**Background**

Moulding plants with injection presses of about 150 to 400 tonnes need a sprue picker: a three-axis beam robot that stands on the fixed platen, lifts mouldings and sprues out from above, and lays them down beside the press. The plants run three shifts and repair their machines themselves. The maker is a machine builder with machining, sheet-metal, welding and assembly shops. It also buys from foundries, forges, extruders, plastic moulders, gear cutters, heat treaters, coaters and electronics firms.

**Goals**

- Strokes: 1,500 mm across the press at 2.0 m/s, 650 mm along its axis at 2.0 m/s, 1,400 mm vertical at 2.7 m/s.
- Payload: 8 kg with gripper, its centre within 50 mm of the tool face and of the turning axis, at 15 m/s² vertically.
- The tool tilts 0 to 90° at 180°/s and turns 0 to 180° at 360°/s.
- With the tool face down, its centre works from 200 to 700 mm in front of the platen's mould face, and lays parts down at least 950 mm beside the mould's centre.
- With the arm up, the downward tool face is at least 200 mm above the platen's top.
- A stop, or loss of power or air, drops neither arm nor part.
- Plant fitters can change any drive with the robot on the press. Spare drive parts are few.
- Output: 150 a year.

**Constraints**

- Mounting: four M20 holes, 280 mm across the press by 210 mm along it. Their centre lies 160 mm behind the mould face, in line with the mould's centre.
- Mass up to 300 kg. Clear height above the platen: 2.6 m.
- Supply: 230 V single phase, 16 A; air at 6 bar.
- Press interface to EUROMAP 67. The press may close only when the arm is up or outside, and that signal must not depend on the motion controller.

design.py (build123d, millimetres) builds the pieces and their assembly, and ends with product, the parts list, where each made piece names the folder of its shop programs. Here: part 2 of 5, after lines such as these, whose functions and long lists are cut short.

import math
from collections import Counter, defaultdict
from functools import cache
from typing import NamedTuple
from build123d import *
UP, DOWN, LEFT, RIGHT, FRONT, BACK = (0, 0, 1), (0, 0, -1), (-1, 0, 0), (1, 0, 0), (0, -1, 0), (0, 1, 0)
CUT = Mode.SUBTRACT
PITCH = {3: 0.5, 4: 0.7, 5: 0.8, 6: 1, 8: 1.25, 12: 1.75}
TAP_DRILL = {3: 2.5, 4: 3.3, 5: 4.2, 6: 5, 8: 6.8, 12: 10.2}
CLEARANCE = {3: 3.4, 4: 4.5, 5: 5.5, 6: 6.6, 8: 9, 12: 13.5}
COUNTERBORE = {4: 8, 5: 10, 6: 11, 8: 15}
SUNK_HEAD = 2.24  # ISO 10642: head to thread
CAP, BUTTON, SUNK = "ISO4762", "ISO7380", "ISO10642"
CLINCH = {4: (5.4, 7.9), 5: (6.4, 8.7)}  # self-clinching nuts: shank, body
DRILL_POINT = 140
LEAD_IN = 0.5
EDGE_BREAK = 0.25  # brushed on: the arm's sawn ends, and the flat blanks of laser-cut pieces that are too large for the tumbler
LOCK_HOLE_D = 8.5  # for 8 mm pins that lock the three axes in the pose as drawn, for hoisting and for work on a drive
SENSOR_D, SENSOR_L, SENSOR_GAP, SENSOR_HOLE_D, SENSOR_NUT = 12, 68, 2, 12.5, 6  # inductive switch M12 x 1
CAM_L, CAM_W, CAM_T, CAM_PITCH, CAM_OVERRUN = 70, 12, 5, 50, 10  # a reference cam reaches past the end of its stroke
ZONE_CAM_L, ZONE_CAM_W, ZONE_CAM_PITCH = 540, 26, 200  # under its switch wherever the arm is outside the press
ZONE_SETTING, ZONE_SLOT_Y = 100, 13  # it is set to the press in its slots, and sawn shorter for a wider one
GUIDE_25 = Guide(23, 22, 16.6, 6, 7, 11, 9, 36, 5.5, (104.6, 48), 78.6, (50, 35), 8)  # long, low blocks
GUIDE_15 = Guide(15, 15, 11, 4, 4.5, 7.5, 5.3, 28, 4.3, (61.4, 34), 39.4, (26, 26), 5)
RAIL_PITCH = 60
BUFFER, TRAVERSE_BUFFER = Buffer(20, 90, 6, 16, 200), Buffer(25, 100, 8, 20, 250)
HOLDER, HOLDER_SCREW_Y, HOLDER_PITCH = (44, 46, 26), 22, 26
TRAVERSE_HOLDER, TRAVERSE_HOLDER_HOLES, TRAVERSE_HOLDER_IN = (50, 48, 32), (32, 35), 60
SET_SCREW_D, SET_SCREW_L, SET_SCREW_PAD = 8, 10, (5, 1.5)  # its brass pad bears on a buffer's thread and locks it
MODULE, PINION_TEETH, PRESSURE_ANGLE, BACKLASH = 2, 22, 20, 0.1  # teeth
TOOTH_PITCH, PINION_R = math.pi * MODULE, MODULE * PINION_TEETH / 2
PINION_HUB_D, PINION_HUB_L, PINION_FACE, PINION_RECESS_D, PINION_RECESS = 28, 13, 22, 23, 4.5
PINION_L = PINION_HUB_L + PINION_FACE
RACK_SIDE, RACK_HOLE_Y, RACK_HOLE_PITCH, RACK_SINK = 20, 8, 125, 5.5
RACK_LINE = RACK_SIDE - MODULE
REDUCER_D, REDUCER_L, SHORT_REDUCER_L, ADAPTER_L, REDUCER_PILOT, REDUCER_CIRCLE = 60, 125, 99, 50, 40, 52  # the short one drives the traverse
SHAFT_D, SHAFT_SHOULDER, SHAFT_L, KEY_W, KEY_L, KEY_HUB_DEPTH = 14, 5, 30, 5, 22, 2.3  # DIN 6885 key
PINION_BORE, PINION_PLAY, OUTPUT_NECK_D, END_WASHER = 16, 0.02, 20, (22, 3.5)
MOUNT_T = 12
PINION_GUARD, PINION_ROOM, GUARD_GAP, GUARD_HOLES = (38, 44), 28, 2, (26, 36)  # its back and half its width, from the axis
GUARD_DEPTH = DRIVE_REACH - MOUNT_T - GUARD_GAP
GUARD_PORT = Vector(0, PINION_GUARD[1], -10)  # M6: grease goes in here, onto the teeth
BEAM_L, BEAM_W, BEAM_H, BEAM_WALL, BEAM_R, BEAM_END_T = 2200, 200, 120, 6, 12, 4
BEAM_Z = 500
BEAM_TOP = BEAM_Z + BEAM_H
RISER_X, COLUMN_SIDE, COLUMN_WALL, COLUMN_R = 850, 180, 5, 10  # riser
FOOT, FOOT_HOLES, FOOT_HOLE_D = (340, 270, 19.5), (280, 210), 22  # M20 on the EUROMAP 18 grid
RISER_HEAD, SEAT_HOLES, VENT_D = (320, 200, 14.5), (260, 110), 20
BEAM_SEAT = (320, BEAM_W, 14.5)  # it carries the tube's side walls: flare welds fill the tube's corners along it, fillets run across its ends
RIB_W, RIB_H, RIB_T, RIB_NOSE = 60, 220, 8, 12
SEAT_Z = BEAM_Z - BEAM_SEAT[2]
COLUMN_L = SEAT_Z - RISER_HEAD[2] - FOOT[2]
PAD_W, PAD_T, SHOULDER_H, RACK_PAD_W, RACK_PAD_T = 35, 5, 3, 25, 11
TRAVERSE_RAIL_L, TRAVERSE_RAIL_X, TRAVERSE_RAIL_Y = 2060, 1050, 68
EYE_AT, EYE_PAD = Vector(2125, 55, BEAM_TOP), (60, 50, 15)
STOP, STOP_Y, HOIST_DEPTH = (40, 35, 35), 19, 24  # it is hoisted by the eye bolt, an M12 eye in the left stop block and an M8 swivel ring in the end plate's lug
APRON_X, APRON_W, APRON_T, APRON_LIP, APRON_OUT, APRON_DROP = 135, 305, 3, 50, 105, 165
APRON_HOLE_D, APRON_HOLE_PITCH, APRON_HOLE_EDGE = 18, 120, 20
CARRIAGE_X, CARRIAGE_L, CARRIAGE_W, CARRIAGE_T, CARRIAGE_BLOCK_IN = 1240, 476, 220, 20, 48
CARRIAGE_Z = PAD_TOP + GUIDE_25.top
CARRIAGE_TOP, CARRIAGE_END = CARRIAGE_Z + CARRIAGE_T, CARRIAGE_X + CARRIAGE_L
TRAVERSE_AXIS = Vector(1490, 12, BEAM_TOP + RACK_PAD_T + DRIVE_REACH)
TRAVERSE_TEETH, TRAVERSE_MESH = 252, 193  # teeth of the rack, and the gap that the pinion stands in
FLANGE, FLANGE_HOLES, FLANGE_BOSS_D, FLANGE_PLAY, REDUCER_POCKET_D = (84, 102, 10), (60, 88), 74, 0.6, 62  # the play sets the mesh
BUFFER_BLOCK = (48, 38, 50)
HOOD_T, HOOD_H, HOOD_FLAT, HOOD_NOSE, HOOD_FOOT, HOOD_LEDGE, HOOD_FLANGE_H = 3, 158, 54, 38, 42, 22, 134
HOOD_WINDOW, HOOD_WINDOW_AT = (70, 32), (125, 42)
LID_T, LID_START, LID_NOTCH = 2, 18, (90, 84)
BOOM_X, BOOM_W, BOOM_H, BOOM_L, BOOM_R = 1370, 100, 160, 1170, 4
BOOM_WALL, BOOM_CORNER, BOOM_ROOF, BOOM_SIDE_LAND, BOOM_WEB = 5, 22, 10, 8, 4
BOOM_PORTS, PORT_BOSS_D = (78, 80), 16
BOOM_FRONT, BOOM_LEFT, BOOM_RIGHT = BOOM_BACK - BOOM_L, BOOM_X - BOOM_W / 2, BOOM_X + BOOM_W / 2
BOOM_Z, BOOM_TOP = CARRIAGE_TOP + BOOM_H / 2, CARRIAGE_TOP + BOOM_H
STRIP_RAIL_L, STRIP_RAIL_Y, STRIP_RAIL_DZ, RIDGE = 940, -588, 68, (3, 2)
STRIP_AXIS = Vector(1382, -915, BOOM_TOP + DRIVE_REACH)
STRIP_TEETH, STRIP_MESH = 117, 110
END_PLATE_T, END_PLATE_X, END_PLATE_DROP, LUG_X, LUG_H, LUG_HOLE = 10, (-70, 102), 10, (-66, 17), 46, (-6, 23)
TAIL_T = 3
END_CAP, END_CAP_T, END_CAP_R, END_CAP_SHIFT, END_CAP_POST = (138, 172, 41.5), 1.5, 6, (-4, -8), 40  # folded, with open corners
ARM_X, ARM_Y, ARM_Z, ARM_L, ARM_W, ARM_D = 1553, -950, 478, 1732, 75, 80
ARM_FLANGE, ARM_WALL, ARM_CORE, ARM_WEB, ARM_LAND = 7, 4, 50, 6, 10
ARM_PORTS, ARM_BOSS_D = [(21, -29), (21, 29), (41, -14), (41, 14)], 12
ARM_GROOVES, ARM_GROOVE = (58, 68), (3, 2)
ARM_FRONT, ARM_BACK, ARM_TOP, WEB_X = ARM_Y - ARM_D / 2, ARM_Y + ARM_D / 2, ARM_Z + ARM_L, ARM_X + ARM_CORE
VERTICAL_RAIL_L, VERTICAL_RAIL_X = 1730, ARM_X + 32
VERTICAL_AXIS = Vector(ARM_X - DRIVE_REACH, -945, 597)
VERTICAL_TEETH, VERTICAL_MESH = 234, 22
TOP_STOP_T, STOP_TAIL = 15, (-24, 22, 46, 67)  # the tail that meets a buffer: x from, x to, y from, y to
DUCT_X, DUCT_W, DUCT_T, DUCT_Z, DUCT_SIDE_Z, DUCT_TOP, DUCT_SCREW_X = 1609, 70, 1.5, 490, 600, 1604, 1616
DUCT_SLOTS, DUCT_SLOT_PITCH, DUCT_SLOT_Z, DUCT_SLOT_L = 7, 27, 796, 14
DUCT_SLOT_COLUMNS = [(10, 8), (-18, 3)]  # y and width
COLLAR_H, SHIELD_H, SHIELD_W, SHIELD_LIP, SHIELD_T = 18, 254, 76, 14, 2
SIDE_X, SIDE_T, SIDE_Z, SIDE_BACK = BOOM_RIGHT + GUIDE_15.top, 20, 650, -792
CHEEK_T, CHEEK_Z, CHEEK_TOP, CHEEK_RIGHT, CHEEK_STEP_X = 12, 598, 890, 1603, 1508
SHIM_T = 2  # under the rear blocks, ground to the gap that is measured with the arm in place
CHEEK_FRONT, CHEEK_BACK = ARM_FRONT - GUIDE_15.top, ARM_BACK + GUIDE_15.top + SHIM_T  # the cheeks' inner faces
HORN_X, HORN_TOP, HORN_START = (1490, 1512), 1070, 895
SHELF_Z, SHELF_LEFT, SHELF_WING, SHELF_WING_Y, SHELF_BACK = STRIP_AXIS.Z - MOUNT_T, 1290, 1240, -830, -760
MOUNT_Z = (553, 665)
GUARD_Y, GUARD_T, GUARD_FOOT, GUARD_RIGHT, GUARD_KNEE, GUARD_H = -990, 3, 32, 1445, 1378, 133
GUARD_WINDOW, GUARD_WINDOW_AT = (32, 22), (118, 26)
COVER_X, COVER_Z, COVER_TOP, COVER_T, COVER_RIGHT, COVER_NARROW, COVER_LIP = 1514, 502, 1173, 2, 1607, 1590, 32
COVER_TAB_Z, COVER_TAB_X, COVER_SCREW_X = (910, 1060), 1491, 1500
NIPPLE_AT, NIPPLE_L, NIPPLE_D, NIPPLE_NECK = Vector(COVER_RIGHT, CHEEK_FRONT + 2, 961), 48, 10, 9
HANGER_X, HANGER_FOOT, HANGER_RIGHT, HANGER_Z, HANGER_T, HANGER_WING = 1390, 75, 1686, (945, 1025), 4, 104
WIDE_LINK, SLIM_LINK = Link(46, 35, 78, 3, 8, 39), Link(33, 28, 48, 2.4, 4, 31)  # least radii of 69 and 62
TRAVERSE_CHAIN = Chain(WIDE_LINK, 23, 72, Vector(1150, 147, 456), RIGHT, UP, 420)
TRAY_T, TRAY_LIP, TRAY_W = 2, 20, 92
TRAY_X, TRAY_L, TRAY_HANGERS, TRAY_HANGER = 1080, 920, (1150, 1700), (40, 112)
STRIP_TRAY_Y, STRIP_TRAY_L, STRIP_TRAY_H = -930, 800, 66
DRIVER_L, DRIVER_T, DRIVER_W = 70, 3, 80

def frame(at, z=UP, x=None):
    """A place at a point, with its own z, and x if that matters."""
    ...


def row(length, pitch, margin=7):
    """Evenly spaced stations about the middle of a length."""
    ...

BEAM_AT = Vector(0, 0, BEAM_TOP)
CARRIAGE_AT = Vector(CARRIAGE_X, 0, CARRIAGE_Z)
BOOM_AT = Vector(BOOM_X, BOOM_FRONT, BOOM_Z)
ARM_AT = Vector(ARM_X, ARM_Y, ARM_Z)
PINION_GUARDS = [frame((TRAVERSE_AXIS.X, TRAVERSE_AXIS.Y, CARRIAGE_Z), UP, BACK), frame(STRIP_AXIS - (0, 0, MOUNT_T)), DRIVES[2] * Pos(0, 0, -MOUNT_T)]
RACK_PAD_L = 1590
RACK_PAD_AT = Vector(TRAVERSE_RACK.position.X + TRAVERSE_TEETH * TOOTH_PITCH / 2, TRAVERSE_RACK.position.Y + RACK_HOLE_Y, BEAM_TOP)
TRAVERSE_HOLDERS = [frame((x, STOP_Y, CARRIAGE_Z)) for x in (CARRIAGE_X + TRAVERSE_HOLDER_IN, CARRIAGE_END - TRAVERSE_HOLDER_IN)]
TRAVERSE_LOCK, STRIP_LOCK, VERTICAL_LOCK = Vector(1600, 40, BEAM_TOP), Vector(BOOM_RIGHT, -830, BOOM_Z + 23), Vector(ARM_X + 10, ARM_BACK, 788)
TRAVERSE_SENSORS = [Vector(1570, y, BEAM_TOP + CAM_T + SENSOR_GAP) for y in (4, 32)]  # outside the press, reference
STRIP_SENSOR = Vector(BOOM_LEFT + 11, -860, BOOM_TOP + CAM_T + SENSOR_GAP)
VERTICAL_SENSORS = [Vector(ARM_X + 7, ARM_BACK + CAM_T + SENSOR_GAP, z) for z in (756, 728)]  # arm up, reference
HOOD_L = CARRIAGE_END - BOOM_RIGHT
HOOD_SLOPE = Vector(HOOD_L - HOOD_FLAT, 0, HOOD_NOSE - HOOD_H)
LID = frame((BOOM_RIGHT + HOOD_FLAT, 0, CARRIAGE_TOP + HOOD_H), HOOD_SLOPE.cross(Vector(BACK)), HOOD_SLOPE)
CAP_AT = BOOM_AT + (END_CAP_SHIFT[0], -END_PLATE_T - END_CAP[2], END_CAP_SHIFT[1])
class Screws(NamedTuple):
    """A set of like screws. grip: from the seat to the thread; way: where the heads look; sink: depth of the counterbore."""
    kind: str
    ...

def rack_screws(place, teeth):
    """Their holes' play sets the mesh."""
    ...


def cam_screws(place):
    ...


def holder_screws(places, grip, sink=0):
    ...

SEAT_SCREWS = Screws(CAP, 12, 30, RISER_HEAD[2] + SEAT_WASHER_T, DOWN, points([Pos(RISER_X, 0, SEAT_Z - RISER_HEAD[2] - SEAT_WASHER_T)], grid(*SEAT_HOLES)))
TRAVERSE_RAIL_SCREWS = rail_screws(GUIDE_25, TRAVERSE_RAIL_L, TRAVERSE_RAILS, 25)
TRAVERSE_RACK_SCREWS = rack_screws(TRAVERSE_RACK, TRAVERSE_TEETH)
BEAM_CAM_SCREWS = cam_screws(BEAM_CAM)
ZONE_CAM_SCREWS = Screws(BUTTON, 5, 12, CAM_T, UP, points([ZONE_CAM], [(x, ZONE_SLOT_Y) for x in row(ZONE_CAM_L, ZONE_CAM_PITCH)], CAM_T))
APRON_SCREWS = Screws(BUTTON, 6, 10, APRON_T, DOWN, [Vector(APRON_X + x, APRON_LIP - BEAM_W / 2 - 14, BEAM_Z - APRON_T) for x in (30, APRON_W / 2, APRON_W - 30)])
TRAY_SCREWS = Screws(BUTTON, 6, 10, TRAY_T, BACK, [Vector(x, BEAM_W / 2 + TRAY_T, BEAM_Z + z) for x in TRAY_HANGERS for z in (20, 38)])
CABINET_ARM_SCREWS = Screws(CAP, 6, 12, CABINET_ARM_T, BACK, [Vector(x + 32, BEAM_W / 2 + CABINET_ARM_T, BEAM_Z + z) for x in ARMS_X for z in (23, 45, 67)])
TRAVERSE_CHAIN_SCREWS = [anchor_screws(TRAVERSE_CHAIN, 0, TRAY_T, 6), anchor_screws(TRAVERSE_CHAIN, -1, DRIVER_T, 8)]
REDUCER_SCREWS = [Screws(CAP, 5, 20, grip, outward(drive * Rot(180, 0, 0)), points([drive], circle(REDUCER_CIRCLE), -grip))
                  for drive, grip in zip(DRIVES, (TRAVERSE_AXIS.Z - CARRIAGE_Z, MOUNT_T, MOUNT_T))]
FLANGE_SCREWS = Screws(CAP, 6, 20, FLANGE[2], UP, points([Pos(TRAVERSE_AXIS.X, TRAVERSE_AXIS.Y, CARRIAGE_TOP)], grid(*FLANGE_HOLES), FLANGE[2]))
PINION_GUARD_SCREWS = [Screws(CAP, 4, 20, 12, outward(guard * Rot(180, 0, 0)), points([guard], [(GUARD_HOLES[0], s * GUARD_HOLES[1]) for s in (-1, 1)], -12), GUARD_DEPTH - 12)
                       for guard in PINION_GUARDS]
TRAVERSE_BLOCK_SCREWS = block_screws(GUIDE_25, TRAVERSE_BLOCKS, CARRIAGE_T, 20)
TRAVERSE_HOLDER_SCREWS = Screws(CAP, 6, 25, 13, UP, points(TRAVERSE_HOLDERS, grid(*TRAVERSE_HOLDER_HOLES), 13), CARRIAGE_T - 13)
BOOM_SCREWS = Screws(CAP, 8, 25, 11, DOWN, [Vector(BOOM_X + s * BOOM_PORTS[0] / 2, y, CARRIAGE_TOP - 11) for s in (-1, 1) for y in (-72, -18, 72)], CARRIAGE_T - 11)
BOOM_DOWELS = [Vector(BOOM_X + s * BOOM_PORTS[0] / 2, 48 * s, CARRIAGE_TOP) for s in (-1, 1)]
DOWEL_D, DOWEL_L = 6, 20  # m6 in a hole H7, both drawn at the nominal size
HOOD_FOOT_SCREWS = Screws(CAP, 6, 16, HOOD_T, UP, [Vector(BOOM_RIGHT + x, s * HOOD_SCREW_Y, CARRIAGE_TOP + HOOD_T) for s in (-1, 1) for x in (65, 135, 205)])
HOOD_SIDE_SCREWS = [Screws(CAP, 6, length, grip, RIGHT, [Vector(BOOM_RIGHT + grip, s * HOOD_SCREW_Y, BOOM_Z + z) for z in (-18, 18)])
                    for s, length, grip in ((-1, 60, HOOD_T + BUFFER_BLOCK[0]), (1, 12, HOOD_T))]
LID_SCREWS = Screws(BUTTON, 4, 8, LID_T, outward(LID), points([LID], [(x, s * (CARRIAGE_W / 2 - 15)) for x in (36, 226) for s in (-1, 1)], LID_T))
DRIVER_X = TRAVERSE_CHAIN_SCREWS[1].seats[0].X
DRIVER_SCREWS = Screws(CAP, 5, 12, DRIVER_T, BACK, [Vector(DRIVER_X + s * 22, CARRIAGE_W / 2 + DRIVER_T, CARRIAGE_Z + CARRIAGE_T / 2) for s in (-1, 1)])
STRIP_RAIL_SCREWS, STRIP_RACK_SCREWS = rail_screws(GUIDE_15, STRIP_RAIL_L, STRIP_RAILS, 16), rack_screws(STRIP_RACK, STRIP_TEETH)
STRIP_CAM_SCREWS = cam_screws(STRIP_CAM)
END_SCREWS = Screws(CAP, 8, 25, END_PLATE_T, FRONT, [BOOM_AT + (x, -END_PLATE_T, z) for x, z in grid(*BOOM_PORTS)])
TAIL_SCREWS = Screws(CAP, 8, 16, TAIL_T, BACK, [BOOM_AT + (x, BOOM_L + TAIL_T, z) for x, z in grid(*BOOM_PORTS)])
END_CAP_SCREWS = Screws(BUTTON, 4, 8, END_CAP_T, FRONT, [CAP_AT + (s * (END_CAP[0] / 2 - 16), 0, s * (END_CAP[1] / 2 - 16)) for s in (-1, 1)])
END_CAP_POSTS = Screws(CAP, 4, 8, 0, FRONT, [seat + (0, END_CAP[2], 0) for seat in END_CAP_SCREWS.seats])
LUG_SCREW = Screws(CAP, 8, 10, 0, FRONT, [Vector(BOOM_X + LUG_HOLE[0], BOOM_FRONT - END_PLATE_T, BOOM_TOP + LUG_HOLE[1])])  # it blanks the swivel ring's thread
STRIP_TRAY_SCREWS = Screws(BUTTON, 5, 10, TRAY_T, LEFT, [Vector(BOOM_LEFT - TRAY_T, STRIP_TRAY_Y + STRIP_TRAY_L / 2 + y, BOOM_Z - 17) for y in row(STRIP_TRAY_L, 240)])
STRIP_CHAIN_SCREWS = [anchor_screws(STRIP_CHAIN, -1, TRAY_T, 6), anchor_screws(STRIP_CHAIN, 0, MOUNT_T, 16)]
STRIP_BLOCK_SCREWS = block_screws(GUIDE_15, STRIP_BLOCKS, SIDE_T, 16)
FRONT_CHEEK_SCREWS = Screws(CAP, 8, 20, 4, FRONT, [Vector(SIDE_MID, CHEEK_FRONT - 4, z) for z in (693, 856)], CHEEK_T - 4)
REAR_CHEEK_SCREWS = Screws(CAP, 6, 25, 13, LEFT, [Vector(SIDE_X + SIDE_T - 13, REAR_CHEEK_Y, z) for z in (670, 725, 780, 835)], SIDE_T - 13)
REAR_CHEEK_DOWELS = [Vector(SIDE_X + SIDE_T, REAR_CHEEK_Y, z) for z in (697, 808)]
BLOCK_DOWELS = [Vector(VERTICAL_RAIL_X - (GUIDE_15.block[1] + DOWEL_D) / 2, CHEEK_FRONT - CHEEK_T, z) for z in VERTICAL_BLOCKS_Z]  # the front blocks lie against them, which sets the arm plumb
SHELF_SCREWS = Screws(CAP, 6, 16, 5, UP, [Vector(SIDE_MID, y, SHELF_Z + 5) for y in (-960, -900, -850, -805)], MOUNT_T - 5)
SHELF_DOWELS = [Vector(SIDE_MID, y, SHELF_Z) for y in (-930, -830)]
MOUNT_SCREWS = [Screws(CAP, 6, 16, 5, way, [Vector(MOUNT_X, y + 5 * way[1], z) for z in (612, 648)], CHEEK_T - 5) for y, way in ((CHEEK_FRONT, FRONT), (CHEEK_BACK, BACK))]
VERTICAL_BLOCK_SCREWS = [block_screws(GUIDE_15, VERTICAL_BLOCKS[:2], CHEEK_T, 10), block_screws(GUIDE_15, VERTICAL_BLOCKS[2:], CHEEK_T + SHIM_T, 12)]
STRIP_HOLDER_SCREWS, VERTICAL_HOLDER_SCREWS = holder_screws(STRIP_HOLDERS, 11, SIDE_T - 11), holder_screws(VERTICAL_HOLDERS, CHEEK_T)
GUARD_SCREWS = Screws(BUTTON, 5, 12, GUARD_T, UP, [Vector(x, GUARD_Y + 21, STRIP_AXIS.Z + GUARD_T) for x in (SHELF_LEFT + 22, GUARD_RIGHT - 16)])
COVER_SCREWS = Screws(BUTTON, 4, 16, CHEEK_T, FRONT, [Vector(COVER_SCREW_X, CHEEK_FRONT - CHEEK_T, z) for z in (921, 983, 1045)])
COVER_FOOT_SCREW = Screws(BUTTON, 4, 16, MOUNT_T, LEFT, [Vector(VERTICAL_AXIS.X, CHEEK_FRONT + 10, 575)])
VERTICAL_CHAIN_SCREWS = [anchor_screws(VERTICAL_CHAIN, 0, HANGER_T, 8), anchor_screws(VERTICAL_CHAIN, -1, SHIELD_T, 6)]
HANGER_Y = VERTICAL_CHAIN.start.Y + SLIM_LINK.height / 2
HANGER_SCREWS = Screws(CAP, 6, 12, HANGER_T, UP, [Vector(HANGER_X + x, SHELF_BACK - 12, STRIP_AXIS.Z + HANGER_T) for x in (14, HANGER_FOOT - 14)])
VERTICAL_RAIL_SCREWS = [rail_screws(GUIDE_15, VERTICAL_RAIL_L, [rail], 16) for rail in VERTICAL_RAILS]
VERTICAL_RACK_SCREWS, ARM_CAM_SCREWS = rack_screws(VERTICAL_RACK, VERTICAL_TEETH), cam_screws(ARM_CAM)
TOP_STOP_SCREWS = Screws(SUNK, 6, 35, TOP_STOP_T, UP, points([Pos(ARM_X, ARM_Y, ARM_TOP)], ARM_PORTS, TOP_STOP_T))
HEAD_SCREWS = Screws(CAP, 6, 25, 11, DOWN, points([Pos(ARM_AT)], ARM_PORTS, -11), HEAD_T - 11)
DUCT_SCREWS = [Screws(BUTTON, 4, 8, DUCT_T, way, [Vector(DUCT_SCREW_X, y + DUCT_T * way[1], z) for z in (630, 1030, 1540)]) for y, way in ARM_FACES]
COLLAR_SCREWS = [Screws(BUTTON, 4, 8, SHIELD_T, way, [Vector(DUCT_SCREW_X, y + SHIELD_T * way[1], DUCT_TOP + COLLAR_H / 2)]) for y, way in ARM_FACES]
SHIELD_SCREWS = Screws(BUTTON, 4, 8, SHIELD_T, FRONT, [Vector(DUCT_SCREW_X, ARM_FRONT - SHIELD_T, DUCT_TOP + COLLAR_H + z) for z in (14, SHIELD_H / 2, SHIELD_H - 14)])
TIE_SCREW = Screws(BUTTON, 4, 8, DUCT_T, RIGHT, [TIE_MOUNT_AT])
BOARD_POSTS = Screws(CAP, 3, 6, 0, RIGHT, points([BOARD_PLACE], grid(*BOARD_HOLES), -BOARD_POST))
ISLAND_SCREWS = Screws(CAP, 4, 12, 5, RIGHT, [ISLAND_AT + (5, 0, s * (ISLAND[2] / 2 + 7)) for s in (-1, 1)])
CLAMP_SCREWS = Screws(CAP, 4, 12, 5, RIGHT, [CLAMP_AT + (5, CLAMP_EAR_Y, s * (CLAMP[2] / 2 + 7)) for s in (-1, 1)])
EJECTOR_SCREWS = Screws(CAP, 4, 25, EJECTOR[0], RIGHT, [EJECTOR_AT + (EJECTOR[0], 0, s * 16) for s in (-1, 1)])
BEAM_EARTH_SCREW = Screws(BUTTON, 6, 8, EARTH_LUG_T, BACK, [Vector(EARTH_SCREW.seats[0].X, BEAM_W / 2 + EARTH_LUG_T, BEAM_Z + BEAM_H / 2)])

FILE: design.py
# ---------------------------------------------------------------- features
def across(axis, at):
    """The sketch plane square to an axis: (y, z), (x, z) or (x, y)."""
    return {"x": Plane.YZ.offset(at), "y": Plane.XZ.offset(-at), "z": Plane.XY.offset(at)}[axis]


def block(x, y, z, mode=Mode.ADD):
    with Locations((min(x), min(y), min(z))):
        Box(abs(x[1] - x[0]), abs(y[1] - y[0]), abs(z[1] - z[0]), align=Align.MIN, mode=mode)


def both(size):
    return -size / 2, size / 2


def rods(spots, way, d, span, mode=Mode.ADD):
    """Cylinders from span[0] to span[1] along the way from each spot."""
    with Locations(*[frame(Vector(spot) + Vector(way) * min(span), way) for spot in spots]):
        Cylinder(d / 2, abs(span[1] - span[0]), align=(Align.CENTER, Align.CENTER, Align.MIN), mode=mode)


def turned(profile, places=(Location(),), mode=Mode.ADD):
    """A profile of (diameter, z), revolved about z at each place."""
    section = Face(Wire.make_polygon([(d / 2, 0, z) for d, z in profile]))
    with Locations(*places):
        add(Solid.revolve(section, 360, Axis.Z), mode=mode)


def point(d):
    return d / 2 / math.tan(math.radians(DRILL_POINT / 2))


def seen(origin, screws):
    place = origin if isinstance(origin, Location) else Pos(origin)
    return [place.inverse() * seat for seat in screws.places]


def clear(origin, *sets):
    """Clearance holes, with their counterbores and countersinks, in the piece whose origin lies there."""
    for screws in sets:
        hole, low, head = CLEARANCE[screws.d], -screws.grip - 0.5, SUNK_HEAD * screws.d
        if screws.kind == SUNK:
            mouth = [(hole, (hole - head) / 2), (head, 0), (0, 0)]
        elif screws.sink:
            mouth = [(hole, 0), (COUNTERBORE[screws.d], 0), (COUNTERBORE[screws.d], screws.sink), (0, screws.sink)]
        else:
            mouth = [(hole, 0.5), (0, 0.5)]
        turned([(0, low), (hole, low), *mouth], seen(origin, screws), CUT)


def thread_depth(screws):
    return math.ceil(screws.length - screws.grip + 1.5 * PITCH[screws.d])


def tap(origin, *sets, through=0):
    """Tapped holes: blind, or through so thick a wall."""
    for screws in sets:
        d, core, top = screws.d, TAP_DRILL[screws.d], -screws.grip
        thread = top - (through + 0.5 if through else thread_depth(screws))
        floor = thread - math.ceil(2 * PITCH[d])
        foot = [(0, thread)] if through else [(core, thread), (core, floor), (0, floor - point(core))]
        turned([(0, top + 0.5), (d, top + 0.5), (d, thread), *foot], seen(origin, screws), CUT)


def nut_places(screws, t):
    """Where the nuts of these screws sit, behind a sheet or washer so thick."""
    return [frame(spot - Vector(screws.way) * (screws.grip + t), -Vector(screws.way)) for spot in screws.seats]


def clinch(origin, t, *sets):
    """Holes for the clinch nuts of these screws."""
    for screws in sets:
        rods([place.position - origin for place in nut_places(screws, t)], screws.way, CLINCH[screws.d][0], (-0.5, t + 0.5), CUT)


def ream(origin, spots, way, d=DOWEL_D, deep=DOWEL_L / 2 + 1):
    """Blind reamed holes, as a rule each for half a dowel; way looks out of the face."""
    pilot = d - 0.2
    turned([(0, 0), (d, 0), (d, -deep), (pilot, -deep), (pilot, -deep - 0.5), (0, -deep - 0.5 - point(pilot))], [frame(Vector(spot) - origin, way) for spot in spots], CUT)


def seat(place, d, depth):
    """A bore with its lead-in, from a face that looks along the place's z."""
    turned([(0, 0), (d + 2 * LEAD_IN, 0), (d, -LEAD_IN), (d, -depth), (0, -depth)], [place], CUT)


def outline(corners, radius=0):
    """A polygon in the sketch, its corners rounded."""
    shape = Face(Wire.make_polygon(corners))
    shape = shape if shape.normal_at().Z > 0 else Face(Wire.make_polygon(corners[::-1]))
    add(shape.fillet_2d(radius, shape.vertices()) if radius else shape)


def break_edges(sheet, t, size):
    """Breaks the cut edges that are still square, on both faces of a sheet so thick. With size 0 they stay as the laser leaves them."""
    if size:
        normals = defaultdict(list)
        for face in sheet.faces():
            for edge in face.edges():
                normals[edge].append(face.normal_at(edge @ 0.5))
        chamfer([edge for edge, sides in normals.items() if edge.length > t + size and sides[0].get_angle(sides[-1]) > 60], size)


def folded(axis, span, path, t, r=None, edge=0):
    """Bent sheet across an axis. The path lies on one face, the metal to its left; r is the inner radius of the bends."""
    r, path = r or t, [Vector(*corner) for corner in path]
    ways = [(b - a).normalized() for a, b in zip(path, path[1:])]
    lefts = [Vector(-way.Y, way.X) for way in ways]
    other = [corner + (a + b) * (t / (1 + a.dot(b))) for corner, a, b in zip(path, [lefts[0], *lefts], [*lefts, lefts[-1]])]
    with BuildSketch(across(axis, span[0])) as section:
        outline([*path, *other[::-1]])
        for k, (a, b) in enumerate(zip(ways, ways[1:]), 1):
            for corner, radius in zip((path[k], other[k]), (r + t, r) if a.cross(b).Z > 0 else (r, r + t)):
                fillet(section.vertices().sort_by_distance(corner)[0], radius)
    with BuildPart() as strip:
        extrude(section.sketch, amount=span[1] - span[0], dir={"x": RIGHT, "y": BACK, "z": UP}[axis])
        break_edges(strip, t, edge)
    add(strip.part)


def pan(width, height, depth, t, r, edge=0):
    """A sheet with four flanges. Its outer face lies at y = 0, the flanges point to +y."""
    x, z, ease = width / 2, height / 2, r + t
    folded("z", (ease - z, z - ease), [(-x, depth), (-x, 0), (x, 0), (x, depth)], t, r, edge)
    folded("x", (ease - x, x - ease), [(depth, z), (0, z), (0, -z), (depth, -z)], t, r, edge)


def hexagon(flats, span, mode=Mode.ADD, place=Location()):
    corners = [(flats / math.sqrt(3) * math.cos(math.radians(a)), flats / math.sqrt(3) * math.sin(math.radians(a)), span[0]) for a in range(0, 360, 60)]
    with Locations(place):
        add(Solid.extrude(Face(Wire.make_polygon(corners)), (0, 0, span[1] - span[0])), mode=mode)


O = [(0, 0, 0)]


# ================================================================ made pieces: riser and beam
def make_riser_foot(edge=EDGE_BREAK):
    with BuildPart() as foot:
        with BuildSketch():
            RectangleRounded(*FOOT[:2], 15)
            with GridLocations(*FOOT_HOLES, 2, 2):
                Circle(FOOT_HOLE_D / 2, mode=CUT)
            Circle(VENT_D / 2, mode=CUT)
        extrude(amount=FOOT[2])
        break_edges(foot, FOOT[2], edge)
    return foot.part


def make_riser_column():
    with BuildPart() as column:
        with BuildSketch():
            RectangleRounded(COLUMN_SIDE, COLUMN_SIDE, COLUMN_R)
            offset(amount=-COLUMN_WALL, mode=CUT)
        extrude(amount=COLUMN_L)
    return column.part


def make_riser_rib():
    with BuildPart() as rib:
        with BuildSketch(Plane.XZ):
            outline([(0, -RIB_NOSE), (RIB_NOSE, 0), (RIB_W, 0), (RIB_W, -RIB_NOSE), (RIB_NOSE, -RIB_H), (0, -RIB_H)])
        extrude(amount=RIB_T / 2, both=True)
    return rib.part


RISER_HEAD_AT = Vector(RISER_X, 0, SEAT_Z - RISER_HEAD[2])


def make_riser_head(edge=EDGE_BREAK):
    with BuildPart() as head:
        with BuildSketch():
            RectangleRounded(*RISER_HEAD[:2], 10)
        extrude(amount=RISER_HEAD[2])
        break_edges(head, RISER_HEAD[2], edge)
        clear(RISER_HEAD_AT, SEAT_SCREWS)
    return head.part


def make_beam_seat(edge=EDGE_BREAK):
    with BuildPart() as plate:
        with BuildSketch():
            RectangleRounded(*BEAM_SEAT[:2], 10)
        extrude(amount=BEAM_SEAT[2])
        break_edges(plate, BEAM_SEAT[2], edge)
        tap(Vector(RISER_X, 0, SEAT_Z), SEAT_SCREWS, through=BEAM_SEAT[2])
    return plate.part


def make_beam_tube():
    with BuildPart() as tube:
        with BuildSketch(across("x", BEAM_END_T)):
            with Locations((0, -BEAM_H / 2)):
                RectangleRounded(BEAM_W, BEAM_H, BEAM_R)
            offset(amount=-BEAM_WALL, mode=CUT)
        extrude(amount=BEAM_L - 2 * BEAM_END_T)
        tap(BEAM_AT, TRAVERSE_RAIL_SCREWS, through=PAD_T + BEAM_WALL)
        tap(BEAM_AT, TRAVERSE_RACK_SCREWS, through=RACK_PAD_T + BEAM_WALL)
        tap(BEAM_AT, SEAT_SCREWS, through=BEAM_SEAT[2] + BEAM_WALL)
        tap(BEAM_AT, BEAM_CAM_SCREWS, ZONE_CAM_SCREWS, APRON_SCREWS, TRAY_SCREWS, CABINET_ARM_SCREWS, BEAM_EARTH_SCREW, through=BEAM_WALL)
        rods([EYE_AT - BEAM_AT], DOWN, 12, (0, BEAM_WALL + 1), CUT)
        rods([TRAVERSE_LOCK - BEAM_AT], DOWN, LOCK_HOLE_D, (0, BEAM_WALL + 1), CUT)
    return tube.part


def make_beam_end():
    with BuildPart() as end:
        with BuildSketch(Plane.YZ):
            RectangleRounded(BEAM_W, BEAM_H, BEAM_R)
        extrude(amount=BEAM_END_T)
    return end.part


def make_rail_pad():
    with BuildPart() as pad:
        block(both(TRAVERSE_RAIL_L), both(PAD_W), (-PAD_T, 0))
        block(both(TRAVERSE_RAIL_L), (GUIDE_25.width / 2, PAD_W / 2), (0, SHOULDER_H))  # the rail's shoulder
        rods([(x, 0, 0) for x in row(TRAVERSE_RAIL_L, RAIL_PITCH)], DOWN, GUIDE_25.screw, (0, PAD_T), CUT)
    return pad.part


def make_rack_pad():
    with BuildPart() as pad:
        block(both(RACK_PAD_L), both(RACK_PAD_W), (0, RACK_PAD_T))
        tap(RACK_PAD_AT, TRAVERSE_RACK_SCREWS, through=RACK_PAD_T)
    return pad.part


def make_eye_pad():
    with BuildPart() as pad:
        with BuildSketch():
            RectangleRounded(*EYE_PAD[:2], 8)
            Circle(12 / 2, mode=CUT)  # M12
        extrude(amount=EYE_PAD[2])
    return pad.part


def make_stop_block():
    with BuildPart() as stop:
        block(both(STOP[0]), both(STOP[1]), (0, STOP[2]))
        tap(Location(), Screws(CAP, 12, HOIST_DEPTH - 3, 0, UP, [Vector(0, 0, STOP[2])]))  # for a hoisting eye
    return stop.part


def make_switch_cam():
    with BuildPart() as cam:
        with BuildSketch():
            RectangleRounded(CAM_L, CAM_W, 1)
        extrude(amount=CAM_T)
        clear(Location(), cam_screws(Location()))
    return cam.part


def make_zone_cam(edge=EDGE_BREAK):
    """Its switch runs along y = 0, beside the slots."""
    with BuildPart() as cam:
        with BuildSketch():
            with Locations((0, (ZONE_CAM_W - CAM_W) / 2)):
                RectangleRounded(ZONE_CAM_L, ZONE_CAM_W, 1)
            with Locations(*[(x, ZONE_SLOT_Y) for x in row(ZONE_CAM_L, ZONE_CAM_PITCH)]):
                SlotCenterToCenter(ZONE_SETTING, CLEARANCE[5], mode=CUT)
        extrude(amount=CAM_T)
        break_edges(cam, CAM_T, edge)
    return cam.part


APRON_AT = Vector(APRON_X, -BEAM_W / 2, BEAM_Z)


def make_apron(edge=EDGE_BREAK):
    slope = Vector(0, -APRON_OUT, -APRON_DROP)
    with BuildPart() as apron:
        folded("x", (0, APRON_W), [(APRON_LIP, 0), (0, 0), (slope.Y, slope.Z)], APRON_T)
        spots = [slope - slope.normalized() * APRON_HOLE_EDGE + (APRON_W / 2 + s * APRON_HOLE_PITCH / 2, 0, 0) for s in (-1, 1)]
        rods(spots, slope.cross(Vector(RIGHT)).normalized(), APRON_HOLE_D, both(4 * APRON_T), CUT)
        break_edges(apron, APRON_T, edge)
        clear(APRON_AT, APRON_SCREWS)
    return apron.part


TRAY_AT = Vector(TRAY_X, BEAM_W / 2, TRAVERSE_CHAIN.start.Z - WIDE_LINK.height / 2 - TRAY_T)


def make_traverse_tray(edge=EDGE_BREAK):
    with BuildPart() as tray:
        folded("x", (0, TRAY_L), [(0, TRAY_LIP), (0, 0), (TRAY_W, 0), (TRAY_W, TRAY_LIP)], TRAY_T)
        for x in TRAY_HANGERS:
            block((x - TRAY_X - TRAY_HANGER[0] / 2, x - TRAY_X + TRAY_HANGER[0] / 2), (0, TRAY_T), (TRAY_LIP, TRAY_HANGER[1]))
        break_edges(tray, TRAY_T, edge)
        clear(TRAY_AT, TRAY_SCREWS, TRAVERSE_CHAIN_SCREWS[0])
    return tray.part


# ================================================================ made pieces: racks and pinion
def rack(teeth):
    slope, depth = math.tan(math.radians(PRESSURE_ANGLE)), 1.25 * MODULE
    half = (TOOTH_PITCH / 2 + BACKLASH) / 2
    root, tip = half - depth * slope, half + MODULE * slope
    tooth = [(root, RACK_LINE - depth), (tip, RACK_SIDE), (TOOTH_PITCH - tip, RACK_SIDE), (TOOTH_PITCH - root, RACK_LINE - depth)]
    length = teeth * TOOTH_PITCH
    with BuildPart() as bar:
        with BuildSketch():
            outline([(0, 0), (0, RACK_LINE - depth), *[(k * TOOTH_PITCH + x, y) for k in range(teeth) for x, y in tooth], (length, RACK_LINE - depth), (length, 0)])
        extrude(amount=RACK_SIDE)
        clear(Location(), rack_screws(Location(), teeth))
    return bar.part


def make_traverse_rack():
    return rack(TRAVERSE_TEETH)


def make_strip_rack():
    return rack(STRIP_TEETH)


def make_vertical_rack():
    return rack(VERTICAL_TEETH)


@cache
def make_pinion():
    """The hub's end lies at z = 0, the teeth below it; a tooth and the keyway point along x."""
    pressure = math.radians(PRESSURE_ANGLE)
    base, root, tip = PINION_R * math.cos(pressure), PINION_R - 1.25 * MODULE, PINION_R + MODULE

    def flank(r, side, middle):
        roll = math.acos(min(base / r, 1))
        half = (TOOTH_PITCH / 2 - BACKLASH) / (2 * PINION_R) + math.tan(pressure) - pressure - math.tan(roll) + roll
        return r * math.cos(middle + side * half), r * math.sin(middle + side * half)

    step = 2 * math.pi / PINION_TEETH
    with BuildPart() as pinion:
        with BuildSketch(Plane.XY.offset(-PINION_L)):
            with BuildLine():
                for middle in [k * step for k in range(PINION_TEETH)]:
                    for side in (-1, 1):
                        Line(flank(root, side, middle), flank(base, side, middle))
                        ThreePointArc(*[flank(r, side, middle) for r in (base, PINION_R, tip)])
                    Line(flank(tip, -1, middle), flank(tip, 1, middle))
                    Line(flank(root, 1, middle), flank(root, -1, middle + step))
            make_face()
        extrude(amount=PINION_FACE, dir=UP)
        turned([(0, 0), (PINION_HUB_D - 2 * LEAD_IN, 0), (PINION_HUB_D, -LEAD_IN), (PINION_HUB_D, -PINION_HUB_L), (0, -PINION_HUB_L)])
        seat(Location(), PINION_BORE, PINION_L)
        rods(O, DOWN, PINION_RECESS_D, (PINION_L - PINION_RECESS, PINION_L), CUT)
        block((0, PINION_BORE / 2 + KEY_HUB_DEPTH), both(KEY_W), (-PINION_L, 0), CUT)
    return pinion.part

def make_pinion_guard():
    """It hangs from z = 0 and shuts the pinion in on three sides; the rack shuts the fourth."""
    (back, y), mouth = PINION_GUARD, MODULE - PINION_R + GUARD_GAP
    with BuildPart() as guard:
        with BuildSketch():
            outline([(mouth, -y), (back, -y), (back, y), (mouth, y), (mouth, PINION_ROOM), (PINION_ROOM, PINION_ROOM), (PINION_ROOM, -PINION_ROOM), (mouth, -PINION_ROOM)], 7)
        extrude(amount=-GUARD_DEPTH)
        clear(PINION_GUARDS[0], PINION_GUARD_SCREWS[0])
        rods([GUARD_PORT], FRONT, 6, (0, y - PINION_ROOM), CUT)
    return guard.part


# ================================================================ made pieces: main carriage and cantilever
def make_carriage_plate():
    with BuildPart() as plate:
        with BuildSketch():
            with Locations((CARRIAGE_L / 2, 0)):
                RectangleRounded(CARRIAGE_L, CARRIAGE_W, 3)
        extrude(amount=CARRIAGE_T)
        seat(frame((TRAVERSE_AXIS.X - CARRIAGE_X, TRAVERSE_AXIS.Y, CARRIAGE_T)), FLANGE_BOSS_D + FLANGE_PLAY, CARRIAGE_T)
        clear(CARRIAGE_AT, TRAVERSE_BLOCK_SCREWS, BOOM_SCREWS, TRAVERSE_HOLDER_SCREWS)
        tap(CARRIAGE_AT, HOOD_FOOT_SCREWS, FLANGE_SCREWS, through=CARRIAGE_T)
        tap(CARRIAGE_AT, DRIVER_SCREWS, PINION_GUARD_SCREWS[0])
        ream(CARRIAGE_AT, BOOM_DOWELS, UP)
        rods([sensor - CARRIAGE_AT for sensor in TRAVERSE_SENSORS], UP, SENSOR_HOLE_D, (0, SENSOR_L), CUT)
        rods([TRAVERSE_LOCK - CARRIAGE_AT], UP, LOCK_HOLE_D, (0, CARRIAGE_TOP - BEAM_TOP), CUT)
    return plate.part


def make_traverse_holder():
    """It hangs from z = 0; its buffer is screwed through it along x."""
    length, width, height = TRAVERSE_HOLDER
    with BuildPart() as holder:
        block(both(length), both(width), (-height, 0))
        rods([(0, 0, -height / 2)], RIGHT, TRAVERSE_BUFFER.d, both(length), CUT)  # M25 x 1.5
        rods([(0, 0, -height / 2)], FRONT, SET_SCREW_D, (0, width), CUT)
        tap(TRAVERSE_HOLDERS[0], TRAVERSE_HOLDER_SCREWS)
    return holder.part


def make_drive_flange():
    """It lifts out upward with the traverse drive and its pinion. The reducer's face lies at z = 0."""
    neck = CARRIAGE_TOP - TRAVERSE_AXIS.Z
    with BuildPart() as flange:
        with BuildSketch(Plane.XY.offset(neck)):
            RectangleRounded(*FLANGE[:2], 6)
        extrude(amount=FLANGE[2])
        rods(O, UP, FLANGE_BOSS_D, (neck - CARRIAGE_T, neck))
        rods(O, UP, REDUCER_POCKET_D, (0, neck + FLANGE[2]), CUT)
        seat(Location(), REDUCER_PILOT, CARRIAGE_T)
        clear(TRAVERSE_AXIS, REDUCER_SCREWS[0], FLANGE_SCREWS)
    return flange.part


def boom_section():
    x, z, corner = BOOM_W / 2 - BOOM_WALL, BOOM_H / 2 - BOOM_WALL, BOOM_CORNER - BOOM_WALL
    land, port, roof = BOOM_W / 2 - BOOM_SIDE_LAND, BOOM_PORTS[1] / 2, BOOM_H / 2 - BOOM_ROOF
    with BuildSketch() as section:
        RectangleRounded(BOOM_W, BOOM_H, BOOM_R)
        with Locations((BOOM_W / 2, STRIP_RAIL_DZ - GUIDE_15.width / 2 - RIDGE[0] / 2)):  # the upper rail's shoulder
            Rectangle(2 * RIDGE[1], RIDGE[0])
        with BuildSketch(mode=CUT):
            outline([(-land, -BOOM_WEB / 2), (-land, -port), (-x, -port), (-x, corner - z), (corner - x, corner - z), (corner - x, -z),
                     (x - corner, -z), (x - corner, corner - z), (x, corner - z), (x, -port), (land, -port), (land, -BOOM_WEB / 2)], 1)
            outline([(-land, BOOM_WEB / 2), (-land, port), (-x, port), (-x, roof), (0, roof), (0, z),
                     (x - corner, z), (x - corner, z - corner), (x, z - corner), (x, port), (land, port), (land, BOOM_WEB / 2)], 1)
        with GridLocations(*BOOM_PORTS, 2, 2):
            Circle(PORT_BOSS_D / 2)
            Circle(TAP_DRILL[8] / 2, mode=CUT)
    return section.sketch


def make_cantilever():
    with BuildPart() as boom:
        extrude(Plane.XZ * boom_section(), amount=BOOM_L, dir=BACK)
        tap(BOOM_AT, STRIP_RAIL_SCREWS, END_SCREWS, TAIL_SCREWS)
        tap(BOOM_AT, BOOM_SCREWS, through=BOOM_CORNER)
        tap(BOOM_AT, STRIP_RACK_SCREWS, STRIP_CAM_SCREWS, through=BOOM_ROOF)
        tap(BOOM_AT, *HOOD_SIDE_SCREWS, STRIP_TRAY_SCREWS, through=BOOM_SIDE_LAND)
        ream(BOOM_AT, BOOM_DOWELS, DOWN)
        rods([STRIP_LOCK - BOOM_AT], LEFT, LOCK_HOLE_D, (0, BOOM_SIDE_LAND), CUT)
    return boom.part


def make_end_plate():
    (left, right), low, top = END_PLATE_X, -BOOM_H / 2 - END_PLATE_DROP, BOOM_H / 2
    with BuildPart() as plate:
        with BuildSketch(Plane.XZ):
            outline([(left, low), (right, low), (right, top), (LUG_X[1], top), (LUG_X[1], top + LUG_H), (left, top + LUG_H)], 5)
        extrude(amount=END_PLATE_T)
        clear(BOOM_AT, END_SCREWS)
        tap(BOOM_AT, END_CAP_POSTS, LUG_SCREW, through=END_PLATE_T)
    return plate.part


def make_tail_plate():
    with BuildPart() as plate:
        with BuildSketch(Plane.XZ):
            RectangleRounded(BOOM_W, BOOM_H, BOOM_R)
        extrude(amount=-TAIL_T)
        clear(BOOM_AT + (0, BOOM_L, 0), TAIL_SCREWS)
    return plate.part


def make_end_cap():
    with BuildPart() as cap:
        pan(*END_CAP[:2], END_CAP[2] - 0.5, END_CAP_T, END_CAP_R / 2)
        clear(CAP_AT, END_CAP_SCREWS)
    return cap.part


HOOD_AT = Vector(BOOM_RIGHT, 0, CARRIAGE_TOP)


def hood_wall():
    """The front wall of the hood, with its foot, its flange on the cantilever and the ledge under the lid."""
    y, ease, down = -CARRIAGE_W / 2, 2 * HOOD_T, -LID.z_axis.direction * 2 * HOOD_T
    top, nose = Vector(HOOD_FLAT, 0, HOOD_H) + down, Vector(HOOD_L, 0, HOOD_NOSE) + down
    with BuildPart() as ledge:
        folded("x", (LID_START, HOOD_SLOPE.length - 10), [(y + HOOD_LEDGE, 0), (y, 0), (y, -3 * ease)], HOOD_T)
    with BuildPart() as wall:
        with BuildSketch(across("y", y)):
            outline([(ease, ease), (nose.X, ease), (nose.X, nose.Z), (top.X, top.Z), (ease, top.Z)])
        extrude(amount=HOOD_T, dir=BACK)
        folded("x", (ease + 4, nose.X - 4), [(y, 2 * ease), (y, 0), (y + HOOD_FOOT, 0)], HOOD_T)
        folded("z", (ease + 4, HOOD_FLANGE_H), [(0, y + HOOD_FOOT), (0, y), (2 * ease, y)], HOOD_T)
        add(Pos(-HOOD_AT) * LID * ledge.part)
        clear(HOOD_AT, HOOD_FOOT_SCREWS, HOOD_SIDE_SCREWS[0])
        clinch(HOOD_AT, HOOD_T, LID_SCREWS)
    return wall.part


def make_front_gusset():
    with BuildPart() as wall:
        add(hood_wall())
    return wall.part


BUFFER_BLOCK_AT = Vector(BOOM_RIGHT + HOOD_T, HOOD_T - CARRIAGE_W / 2, BOOM_Z)


def make_buffer_block():
    """Behind the front gusset; it takes the rear strip buffer's load into the cantilever."""
    with BuildPart() as backing:
        with BuildSketch():
            RectangleRounded(*BUFFER_BLOCK[:2], HOOD_T + 1, align=Align.MIN)
        extrude(amount=BUFFER_BLOCK[2] / 2, both=True)
        clear(BUFFER_BLOCK_AT, HOOD_SIDE_SCREWS[0])
    return backing.part


def make_rear_gusset():
    with BuildPart() as wall:
        add(mirror(hood_wall(), Plane.XZ, mode=Mode.PRIVATE))
        with BuildSketch(across("y", CARRIAGE_W / 2)):
            with Locations(HOOD_WINDOW_AT):
                SlotOverall(*HOOD_WINDOW)
        extrude(amount=HOOD_T, dir=FRONT, mode=CUT)
    return wall.part


def make_hood_lid():
    """Flat on the ledges, from the top of the slope down."""
    length, notch = HOOD_SLOPE.length + 1, TRAVERSE_AXIS.Y
    plumb = (LID.inverse() * Pos(LID.position + (0, 0, 4 - HOOD_NOSE))).position
    with BuildPart() as lid:
        folded("y", both(CARRIAGE_W), [(LID_START, 0), (length, 0), (length + plumb.X, plumb.Z)], LID_T)
        with BuildSketch():
            with Locations((LID_START, notch)):
                RectangleRounded(2 * LID_NOTCH[0], LID_NOTCH[1], 8)
        extrude(amount=LID_T, mode=CUT)
        clear(LID, LID_SCREWS)
    return lid.part


DRIVER_AT = Vector(DRIVER_X, CARRIAGE_W / 2, TRAVERSE_CHAIN_SCREWS[1].seats[0].Z - DRIVER_T)
DRIVER_NIPPLE_AT = Vector(DRIVER_X, CARRIAGE_W / 2 + DRIVER_T, CARRIAGE_Z - 14)  # for the traverse pinion


def make_chain_driver():
    with BuildPart() as driver:
        folded("x", both(DRIVER_L), [(0, CARRIAGE_TOP - DRIVER_AT.Z), (0, 0), (DRIVER_W, 0)], DRIVER_T)
        clear(DRIVER_AT, DRIVER_SCREWS, TRAVERSE_CHAIN_SCREWS[1])
        rods([DRIVER_NIPPLE_AT - DRIVER_AT], FRONT, NIPPLE_D + 0.4, (0, DRIVER_T), CUT)
    return driver.part


STRIP_TRAY_AT = Vector(BOOM_LEFT, STRIP_TRAY_Y, STRIP_CHAIN_SCREWS[0].seats[0].Z)


def make_strip_tray(edge=EDGE_BREAK):
    with BuildPart() as tray:
        folded("y", (0, STRIP_TRAY_L), [(-TRAY_W, TRAY_LIP), (-TRAY_W, 0), (0, 0), (0, STRIP_TRAY_H)], TRAY_T)
        break_edges(tray, TRAY_T, edge)
        clear(STRIP_TRAY_AT, STRIP_TRAY_SCREWS, STRIP_CHAIN_SCREWS[0])
    return tray.part


# ================================================================ made pieces: strip carriage
SIDE_AT = Vector(SIDE_X, CHEEK_FRONT, SIDE_Z)
REAR_CHEEK_AT = Vector(SIDE_X, CHEEK_BACK, SIDE_Z)


def make_side_plate():
    with BuildPart() as plate:
        block((0, SIDE_T), (0, SIDE_BACK - CHEEK_FRONT), (0, SHELF_Z - SIDE_Z))
        clear(SIDE_AT, STRIP_BLOCK_SCREWS, REAR_CHEEK_SCREWS, STRIP_HOLDER_SCREWS)
        tap(SIDE_AT, FRONT_CHEEK_SCREWS, SHELF_SCREWS)
        ream(SIDE_AT, SHELF_DOWELS, UP)
        rods([dowel - SIDE_AT for dowel in REAR_CHEEK_DOWELS], LEFT, DOWEL_D, (0, SIDE_T), CUT)
        rods([STRIP_LOCK - SIDE_AT], RIGHT, LOCK_HOLE_D, (0, GUIDE_15.top + SIDE_T), CUT)
    return plate.part


def make_buffer_holder():
    """It stands on z = 0; its buffer is screwed through it along x, beside its two screws."""
    length, width, height = HOLDER
    with BuildPart() as holder:
        block(both(length), (-height / 2, width - height / 2), (0, height))
        rods([(0, 0, height / 2)], RIGHT, BUFFER.d, both(length), CUT)  # M20 x 1.5
        rods([(0, 0, height / 2)], BACK, SET_SCREW_D, (0, width), CUT)
        tap(Location(), holder_screws([Location()], CHEEK_T), through=height)
    return holder.part


def make_guide_shim():
    with BuildPart() as shim:
        with BuildSketch():
            RectangleRounded(GUIDE_15.steel, GUIDE_15.block[1], 2)
            with GridLocations(*GUIDE_15.holes, 2, 2):
                Circle(CLEARANCE[GUIDE_15.screw] / 2, mode=CUT)
        extrude(amount=SHIM_T)
    return shim.part


def cheek_outline(corners):
    """The part that both cheeks share, closed by the corners given; measured from the side plate's lower left edge."""
    shared = [(CHEEK_STEP_X, SIDE_Z), (CHEEK_STEP_X, CHEEK_Z), (CHEEK_RIGHT, CHEEK_Z), (CHEEK_RIGHT, CHEEK_TOP)]
    return [(x - SIDE_X, z - SIDE_Z) for x, z in shared + corners]


def make_front_cheek():
    with BuildPart() as cheek:
        with BuildSketch(Plane.XZ):
            outline(cheek_outline([(HORN_X[1], CHEEK_TOP), (HORN_X[1], HORN_TOP), (HORN_X[0], HORN_TOP), (SIDE_X, HORN_START), (SIDE_X, SIDE_Z)]), 7)
        extrude(amount=CHEEK_T)
        clear(SIDE_AT, FRONT_CHEEK_SCREWS, MOUNT_SCREWS[0], VERTICAL_BLOCK_SCREWS[0], COVER_SCREWS)
        rods([dowel - SIDE_AT for dowel in BLOCK_DOWELS], BACK, DOWEL_D, (0, CHEEK_T), CUT)
    return cheek.part


def make_rear_cheek():
    with BuildPart() as cheek:
        with BuildSketch(Plane.XZ):
            outline(cheek_outline([(SIDE_X + SIDE_T, CHEEK_TOP), (SIDE_X + SIDE_T, SIDE_Z)]), 7)
        extrude(amount=-CHEEK_T)
        clear(REAR_CHEEK_AT, MOUNT_SCREWS[1], VERTICAL_BLOCK_SCREWS[1], VERTICAL_HOLDER_SCREWS)
        tap(REAR_CHEEK_AT, REAR_CHEEK_SCREWS)
        ream(REAR_CHEEK_AT, REAR_CHEEK_DOWELS, LEFT)
        rods([sensor - REAR_CHEEK_AT for sensor in VERTICAL_SENSORS], BACK, SENSOR_HOLE_D, (0, SENSOR_L), CUT)
        rods([VERTICAL_LOCK - REAR_CHEEK_AT], BACK, LOCK_HOLE_D, (0, CHEEK_BACK + CHEEK_T - ARM_BACK), CUT)
    return cheek.part


def make_strip_motor_plate():
    right = SIDE_X + SIDE_T
    corners = [(SHELF_LEFT, CHEEK_FRONT), (right, CHEEK_FRONT), (right, SHELF_BACK), (SHELF_WING, SHELF_BACK), (SHELF_WING, SHELF_WING_Y), (SHELF_LEFT, SHELF_WING_Y)]
    with BuildPart() as plate:
        with BuildSketch():
            outline([(x - STRIP_AXIS.X, y - STRIP_AXIS.Y) for x, y in corners], 7)
        extrude(amount=-MOUNT_T)
        seat(Location(), REDUCER_PILOT, MOUNT_T)
        clear(STRIP_AXIS, REDUCER_SCREWS[1], SHELF_SCREWS, STRIP_CHAIN_SCREWS[1])
        tap(STRIP_AXIS, GUARD_SCREWS, HANGER_SCREWS, PINION_GUARD_SCREWS[1], through=MOUNT_T)
        rods([dowel - STRIP_AXIS for dowel in SHELF_DOWELS], UP, DOWEL_D, (0, MOUNT_T), CUT)
        rods([STRIP_SENSOR - STRIP_AXIS], UP, SENSOR_HOLE_D, (0, SENSOR_L), CUT)
    return plate.part


def make_vertical_motor_plate():
    with BuildPart() as plate:
        block((0, MOUNT_T), (CHEEK_FRONT - VERTICAL_AXIS.Y, CHEEK_BACK - VERTICAL_AXIS.Y), [z - VERTICAL_AXIS.Z for z in MOUNT_Z])
        seat(frame((0, 0, 0), LEFT), REDUCER_PILOT, MOUNT_T)
        clear(VERTICAL_AXIS, REDUCER_SCREWS[2], COVER_FOOT_SCREW)
        tap(VERTICAL_AXIS, *MOUNT_SCREWS)
        tap(VERTICAL_AXIS, PINION_GUARD_SCREWS[2], through=MOUNT_T)
    return plate.part


GUARD_AT = Vector(SHELF_LEFT, GUARD_Y, STRIP_AXIS.Z)


def make_cable_guard():
    width, ease = GUARD_RIGHT - SHELF_LEFT, 2 * GUARD_T
    with BuildPart() as guard:
        folded("x", (0, width), [(0, 2 * ease), (0, 0), (GUARD_FOOT, 0)], GUARD_T)
        with BuildSketch(Plane.XZ):
            outline([(0, 2 * ease), (width, 2 * ease), (width, GUARD_H), (GUARD_KNEE - SHELF_LEFT, GUARD_H)])
            with Locations(GUARD_WINDOW_AT):
                RectangleRounded(*GUARD_WINDOW, 3, mode=CUT)
        extrude(amount=-GUARD_T)
        clear(GUARD_AT, GUARD_SCREWS)
    return guard.part


COVER_AT = Vector(COVER_X, CHEEK_FRONT - CHEEK_T - COVER_T, COVER_Z)


def make_guide_cover(edge=EDGE_BREAK):
    ease, right, narrow, foot = 2 * COVER_T, COVER_RIGHT - COVER_X, COVER_NARROW - COVER_X, VERTICAL_AXIS.X + MOUNT_T - COVER_X
    step, knee, top, behind = CHEEK_Z - COVER_Z - 3, CHEEK_TOP - COVER_Z + 10, COVER_TOP - COVER_Z, CHEEK_T + 2 * COVER_T
    with BuildPart() as cover:
        with BuildSketch(Plane.XZ):
            outline([(foot + ease, 0), (narrow, 0), (narrow, knee), (right - ease, knee), (right - ease, top), (ease, top), (ease, step), (foot + ease, step)])
        extrude(amount=-COVER_T)
        break_edges(cover, COVER_T, edge)
        folded("z", (knee + 20, top), [(right - 2 * ease, 0), (right, 0), (right, COVER_LIP)], COVER_T, edge=edge)
        folded("z", (0, step - 3), [(foot, COVER_LIP), (foot, 0), (foot + 2 * ease, 0)], COVER_T, edge=edge)
        folded("z", [z - COVER_Z for z in COVER_TAB_Z], [(COVER_TAB_X - COVER_X, behind - COVER_T), (0, behind - COVER_T), (0, 0), (2 * ease, 0)], COVER_T, edge=edge)
        clinch(COVER_AT, COVER_T, COVER_SCREWS, COVER_FOOT_SCREW)
        rods([NIPPLE_AT - COVER_AT], LEFT, NIPPLE_D + 0.4, (0, COVER_T), CUT)
    return cover.part


HANGER_AT = Vector(HANGER_X, HANGER_Y, STRIP_AXIS.Z)


def make_chain_hanger():
    ease, right, (low, top) = 2 * HANGER_T, HANGER_RIGHT - HANGER_X, [z - STRIP_AXIS.Z for z in HANGER_Z]
    with BuildPart() as hanger:
        folded("x", (0, HANGER_FOOT), [(0, 2 * ease), (0, 0), (SHELF_BACK - HANGER_Y, 0)], HANGER_T)
        with BuildSketch(Plane.XZ):
            outline([(0, ease), (HANGER_FOOT + 20, ease), (right - 60, low), (right - ease, low), (right - ease, top), (right - 90, top), (0, 50)])
        extrude(amount=-HANGER_T)
        folded("z", (low, top - 10), [(right, HANGER_T - HANGER_WING), (right, HANGER_T), (right - 2 * ease, HANGER_T)], HANGER_T)
        clear(HANGER_AT, HANGER_SCREWS, VERTICAL_CHAIN_SCREWS[0])
    return hanger.part


# ================================================================ made pieces: arm
def arm_section():
    y, web, rack_y = ARM_D / 2 - ARM_FLANGE, ARM_CORE - ARM_WEB, VERTICAL_RACK_SCREWS.seats[0].Y - ARM_Y
    ridge = VERTICAL_RAIL_X - ARM_X + GUIDE_15.width / 2 + RIDGE[0] / 2
    with BuildSketch() as section:
        with Locations((ARM_W / 2, 0)):
            RectangleRounded(ARM_W, ARM_D, 2)
        with Locations((ridge, -ARM_D / 2)):  # the front rail's shoulder
            Rectangle(RIDGE[0], 2 * RIDGE[1])
        with BuildSketch(mode=CUT):
            outline([(ARM_LAND, -y), (web, -y), (web, y), (ARM_WALL, y), (ARM_WALL, rack_y + 7), (ARM_LAND, rack_y + 7)], 1)
            outline([(ARM_CORE, -y), (2 * ARM_W, -y), (2 * ARM_W, y), (ARM_CORE, y)], 2)
            with Locations(*[(x, s * y) for x in ARM_GROOVES for s in (-1, 1)]):
                Rectangle(ARM_GROOVE[0], 2 * ARM_GROOVE[1])
        with Locations(*ARM_PORTS):
            Circle(ARM_BOSS_D / 2)
            Circle(TAP_DRILL[6] / 2, mode=CUT)
    return section.sketch


def make_arm_profile():
    with BuildPart() as arm:
        extrude(arm_section(), amount=ARM_L, dir=UP)
        chamfer([edge for end in arm.faces().filter_by(Axis.Z) for edge in end.outer_wire().edges()], EDGE_BREAK)
        tap(ARM_AT, *VERTICAL_RAIL_SCREWS, ARM_CAM_SCREWS, *DUCT_SCREWS, *COLLAR_SCREWS, SHIELD_SCREWS, through=ARM_FLANGE)
        tap(ARM_AT, VERTICAL_RACK_SCREWS, through=ARM_LAND)
        tap(ARM_AT, BOARD_POSTS, ISLAND_SCREWS, EJECTOR_SCREWS, CLAMP_SCREWS, through=ARM_WEB)
        tap(ARM_AT, TOP_STOP_SCREWS, HEAD_SCREWS)
        rods([VERTICAL_LOCK - ARM_AT], FRONT, LOCK_HOLE_D, (0, ARM_FLANGE), CUT)
    return arm.part


def make_top_stop():
    left, right, near, far = STOP_TAIL
    with BuildPart() as stop:
        with BuildSketch():
            outline([(0, -ARM_D / 2), (ARM_CORE, -ARM_D / 2), (ARM_CORE, ARM_D / 2), (right, far), (left, far), (left, near), (0, 0)], 5)
        extrude(amount=TOP_STOP_T)
        clear(Vector(ARM_X, ARM_Y, ARM_TOP), TOP_STOP_SCREWS)
    return stop.part


DUCT_AT = Vector(DUCT_X, ARM_Y, DUCT_Z)


def make_duct(edge=EDGE_BREAK):
    y, side, top = ARM_D / 2 + DUCT_T, DUCT_SIDE_Z - DUCT_Z, DUCT_TOP - DUCT_Z
    with BuildPart() as duct:
        block((0, DUCT_W - 2 * DUCT_T), (-y, DUCT_T - y), (0, top))
        break_edges(duct, DUCT_T, edge)
        folded("z", (side, top), [(0, -y), (DUCT_W, -y), (DUCT_W, y), (0, y)], DUCT_T, edge=edge)
        with BuildSketch(across("x", DUCT_W)):  # the valves' lamps and hand overrides are reached here
            for across_y, width in DUCT_SLOT_COLUMNS:
                with Locations((across_y, DUCT_SLOT_Z - DUCT_Z)), GridLocations(0, DUCT_SLOT_PITCH, 1, DUCT_SLOTS):
                    SlotOverall(DUCT_SLOT_L, width, rotation=90)
        extrude(amount=-DUCT_T, mode=CUT)
        break_edges(duct, DUCT_T, edge)
        clear(DUCT_AT, *DUCT_SCREWS, TIE_SCREW)
    return duct.part


COLLAR_AT = Vector(DUCT_X, ARM_Y, DUCT_TOP)


def make_duct_collar():
    y, right = ARM_D / 2 + SHIELD_T, SHIELD_W
    with BuildPart() as collar:
        folded("z", (0, COLLAR_H), [(0, -y), (right, -y), (right, y), (0, y)], SHIELD_T)
        clear(COLLAR_AT, *COLLAR_SCREWS)
    return collar.part
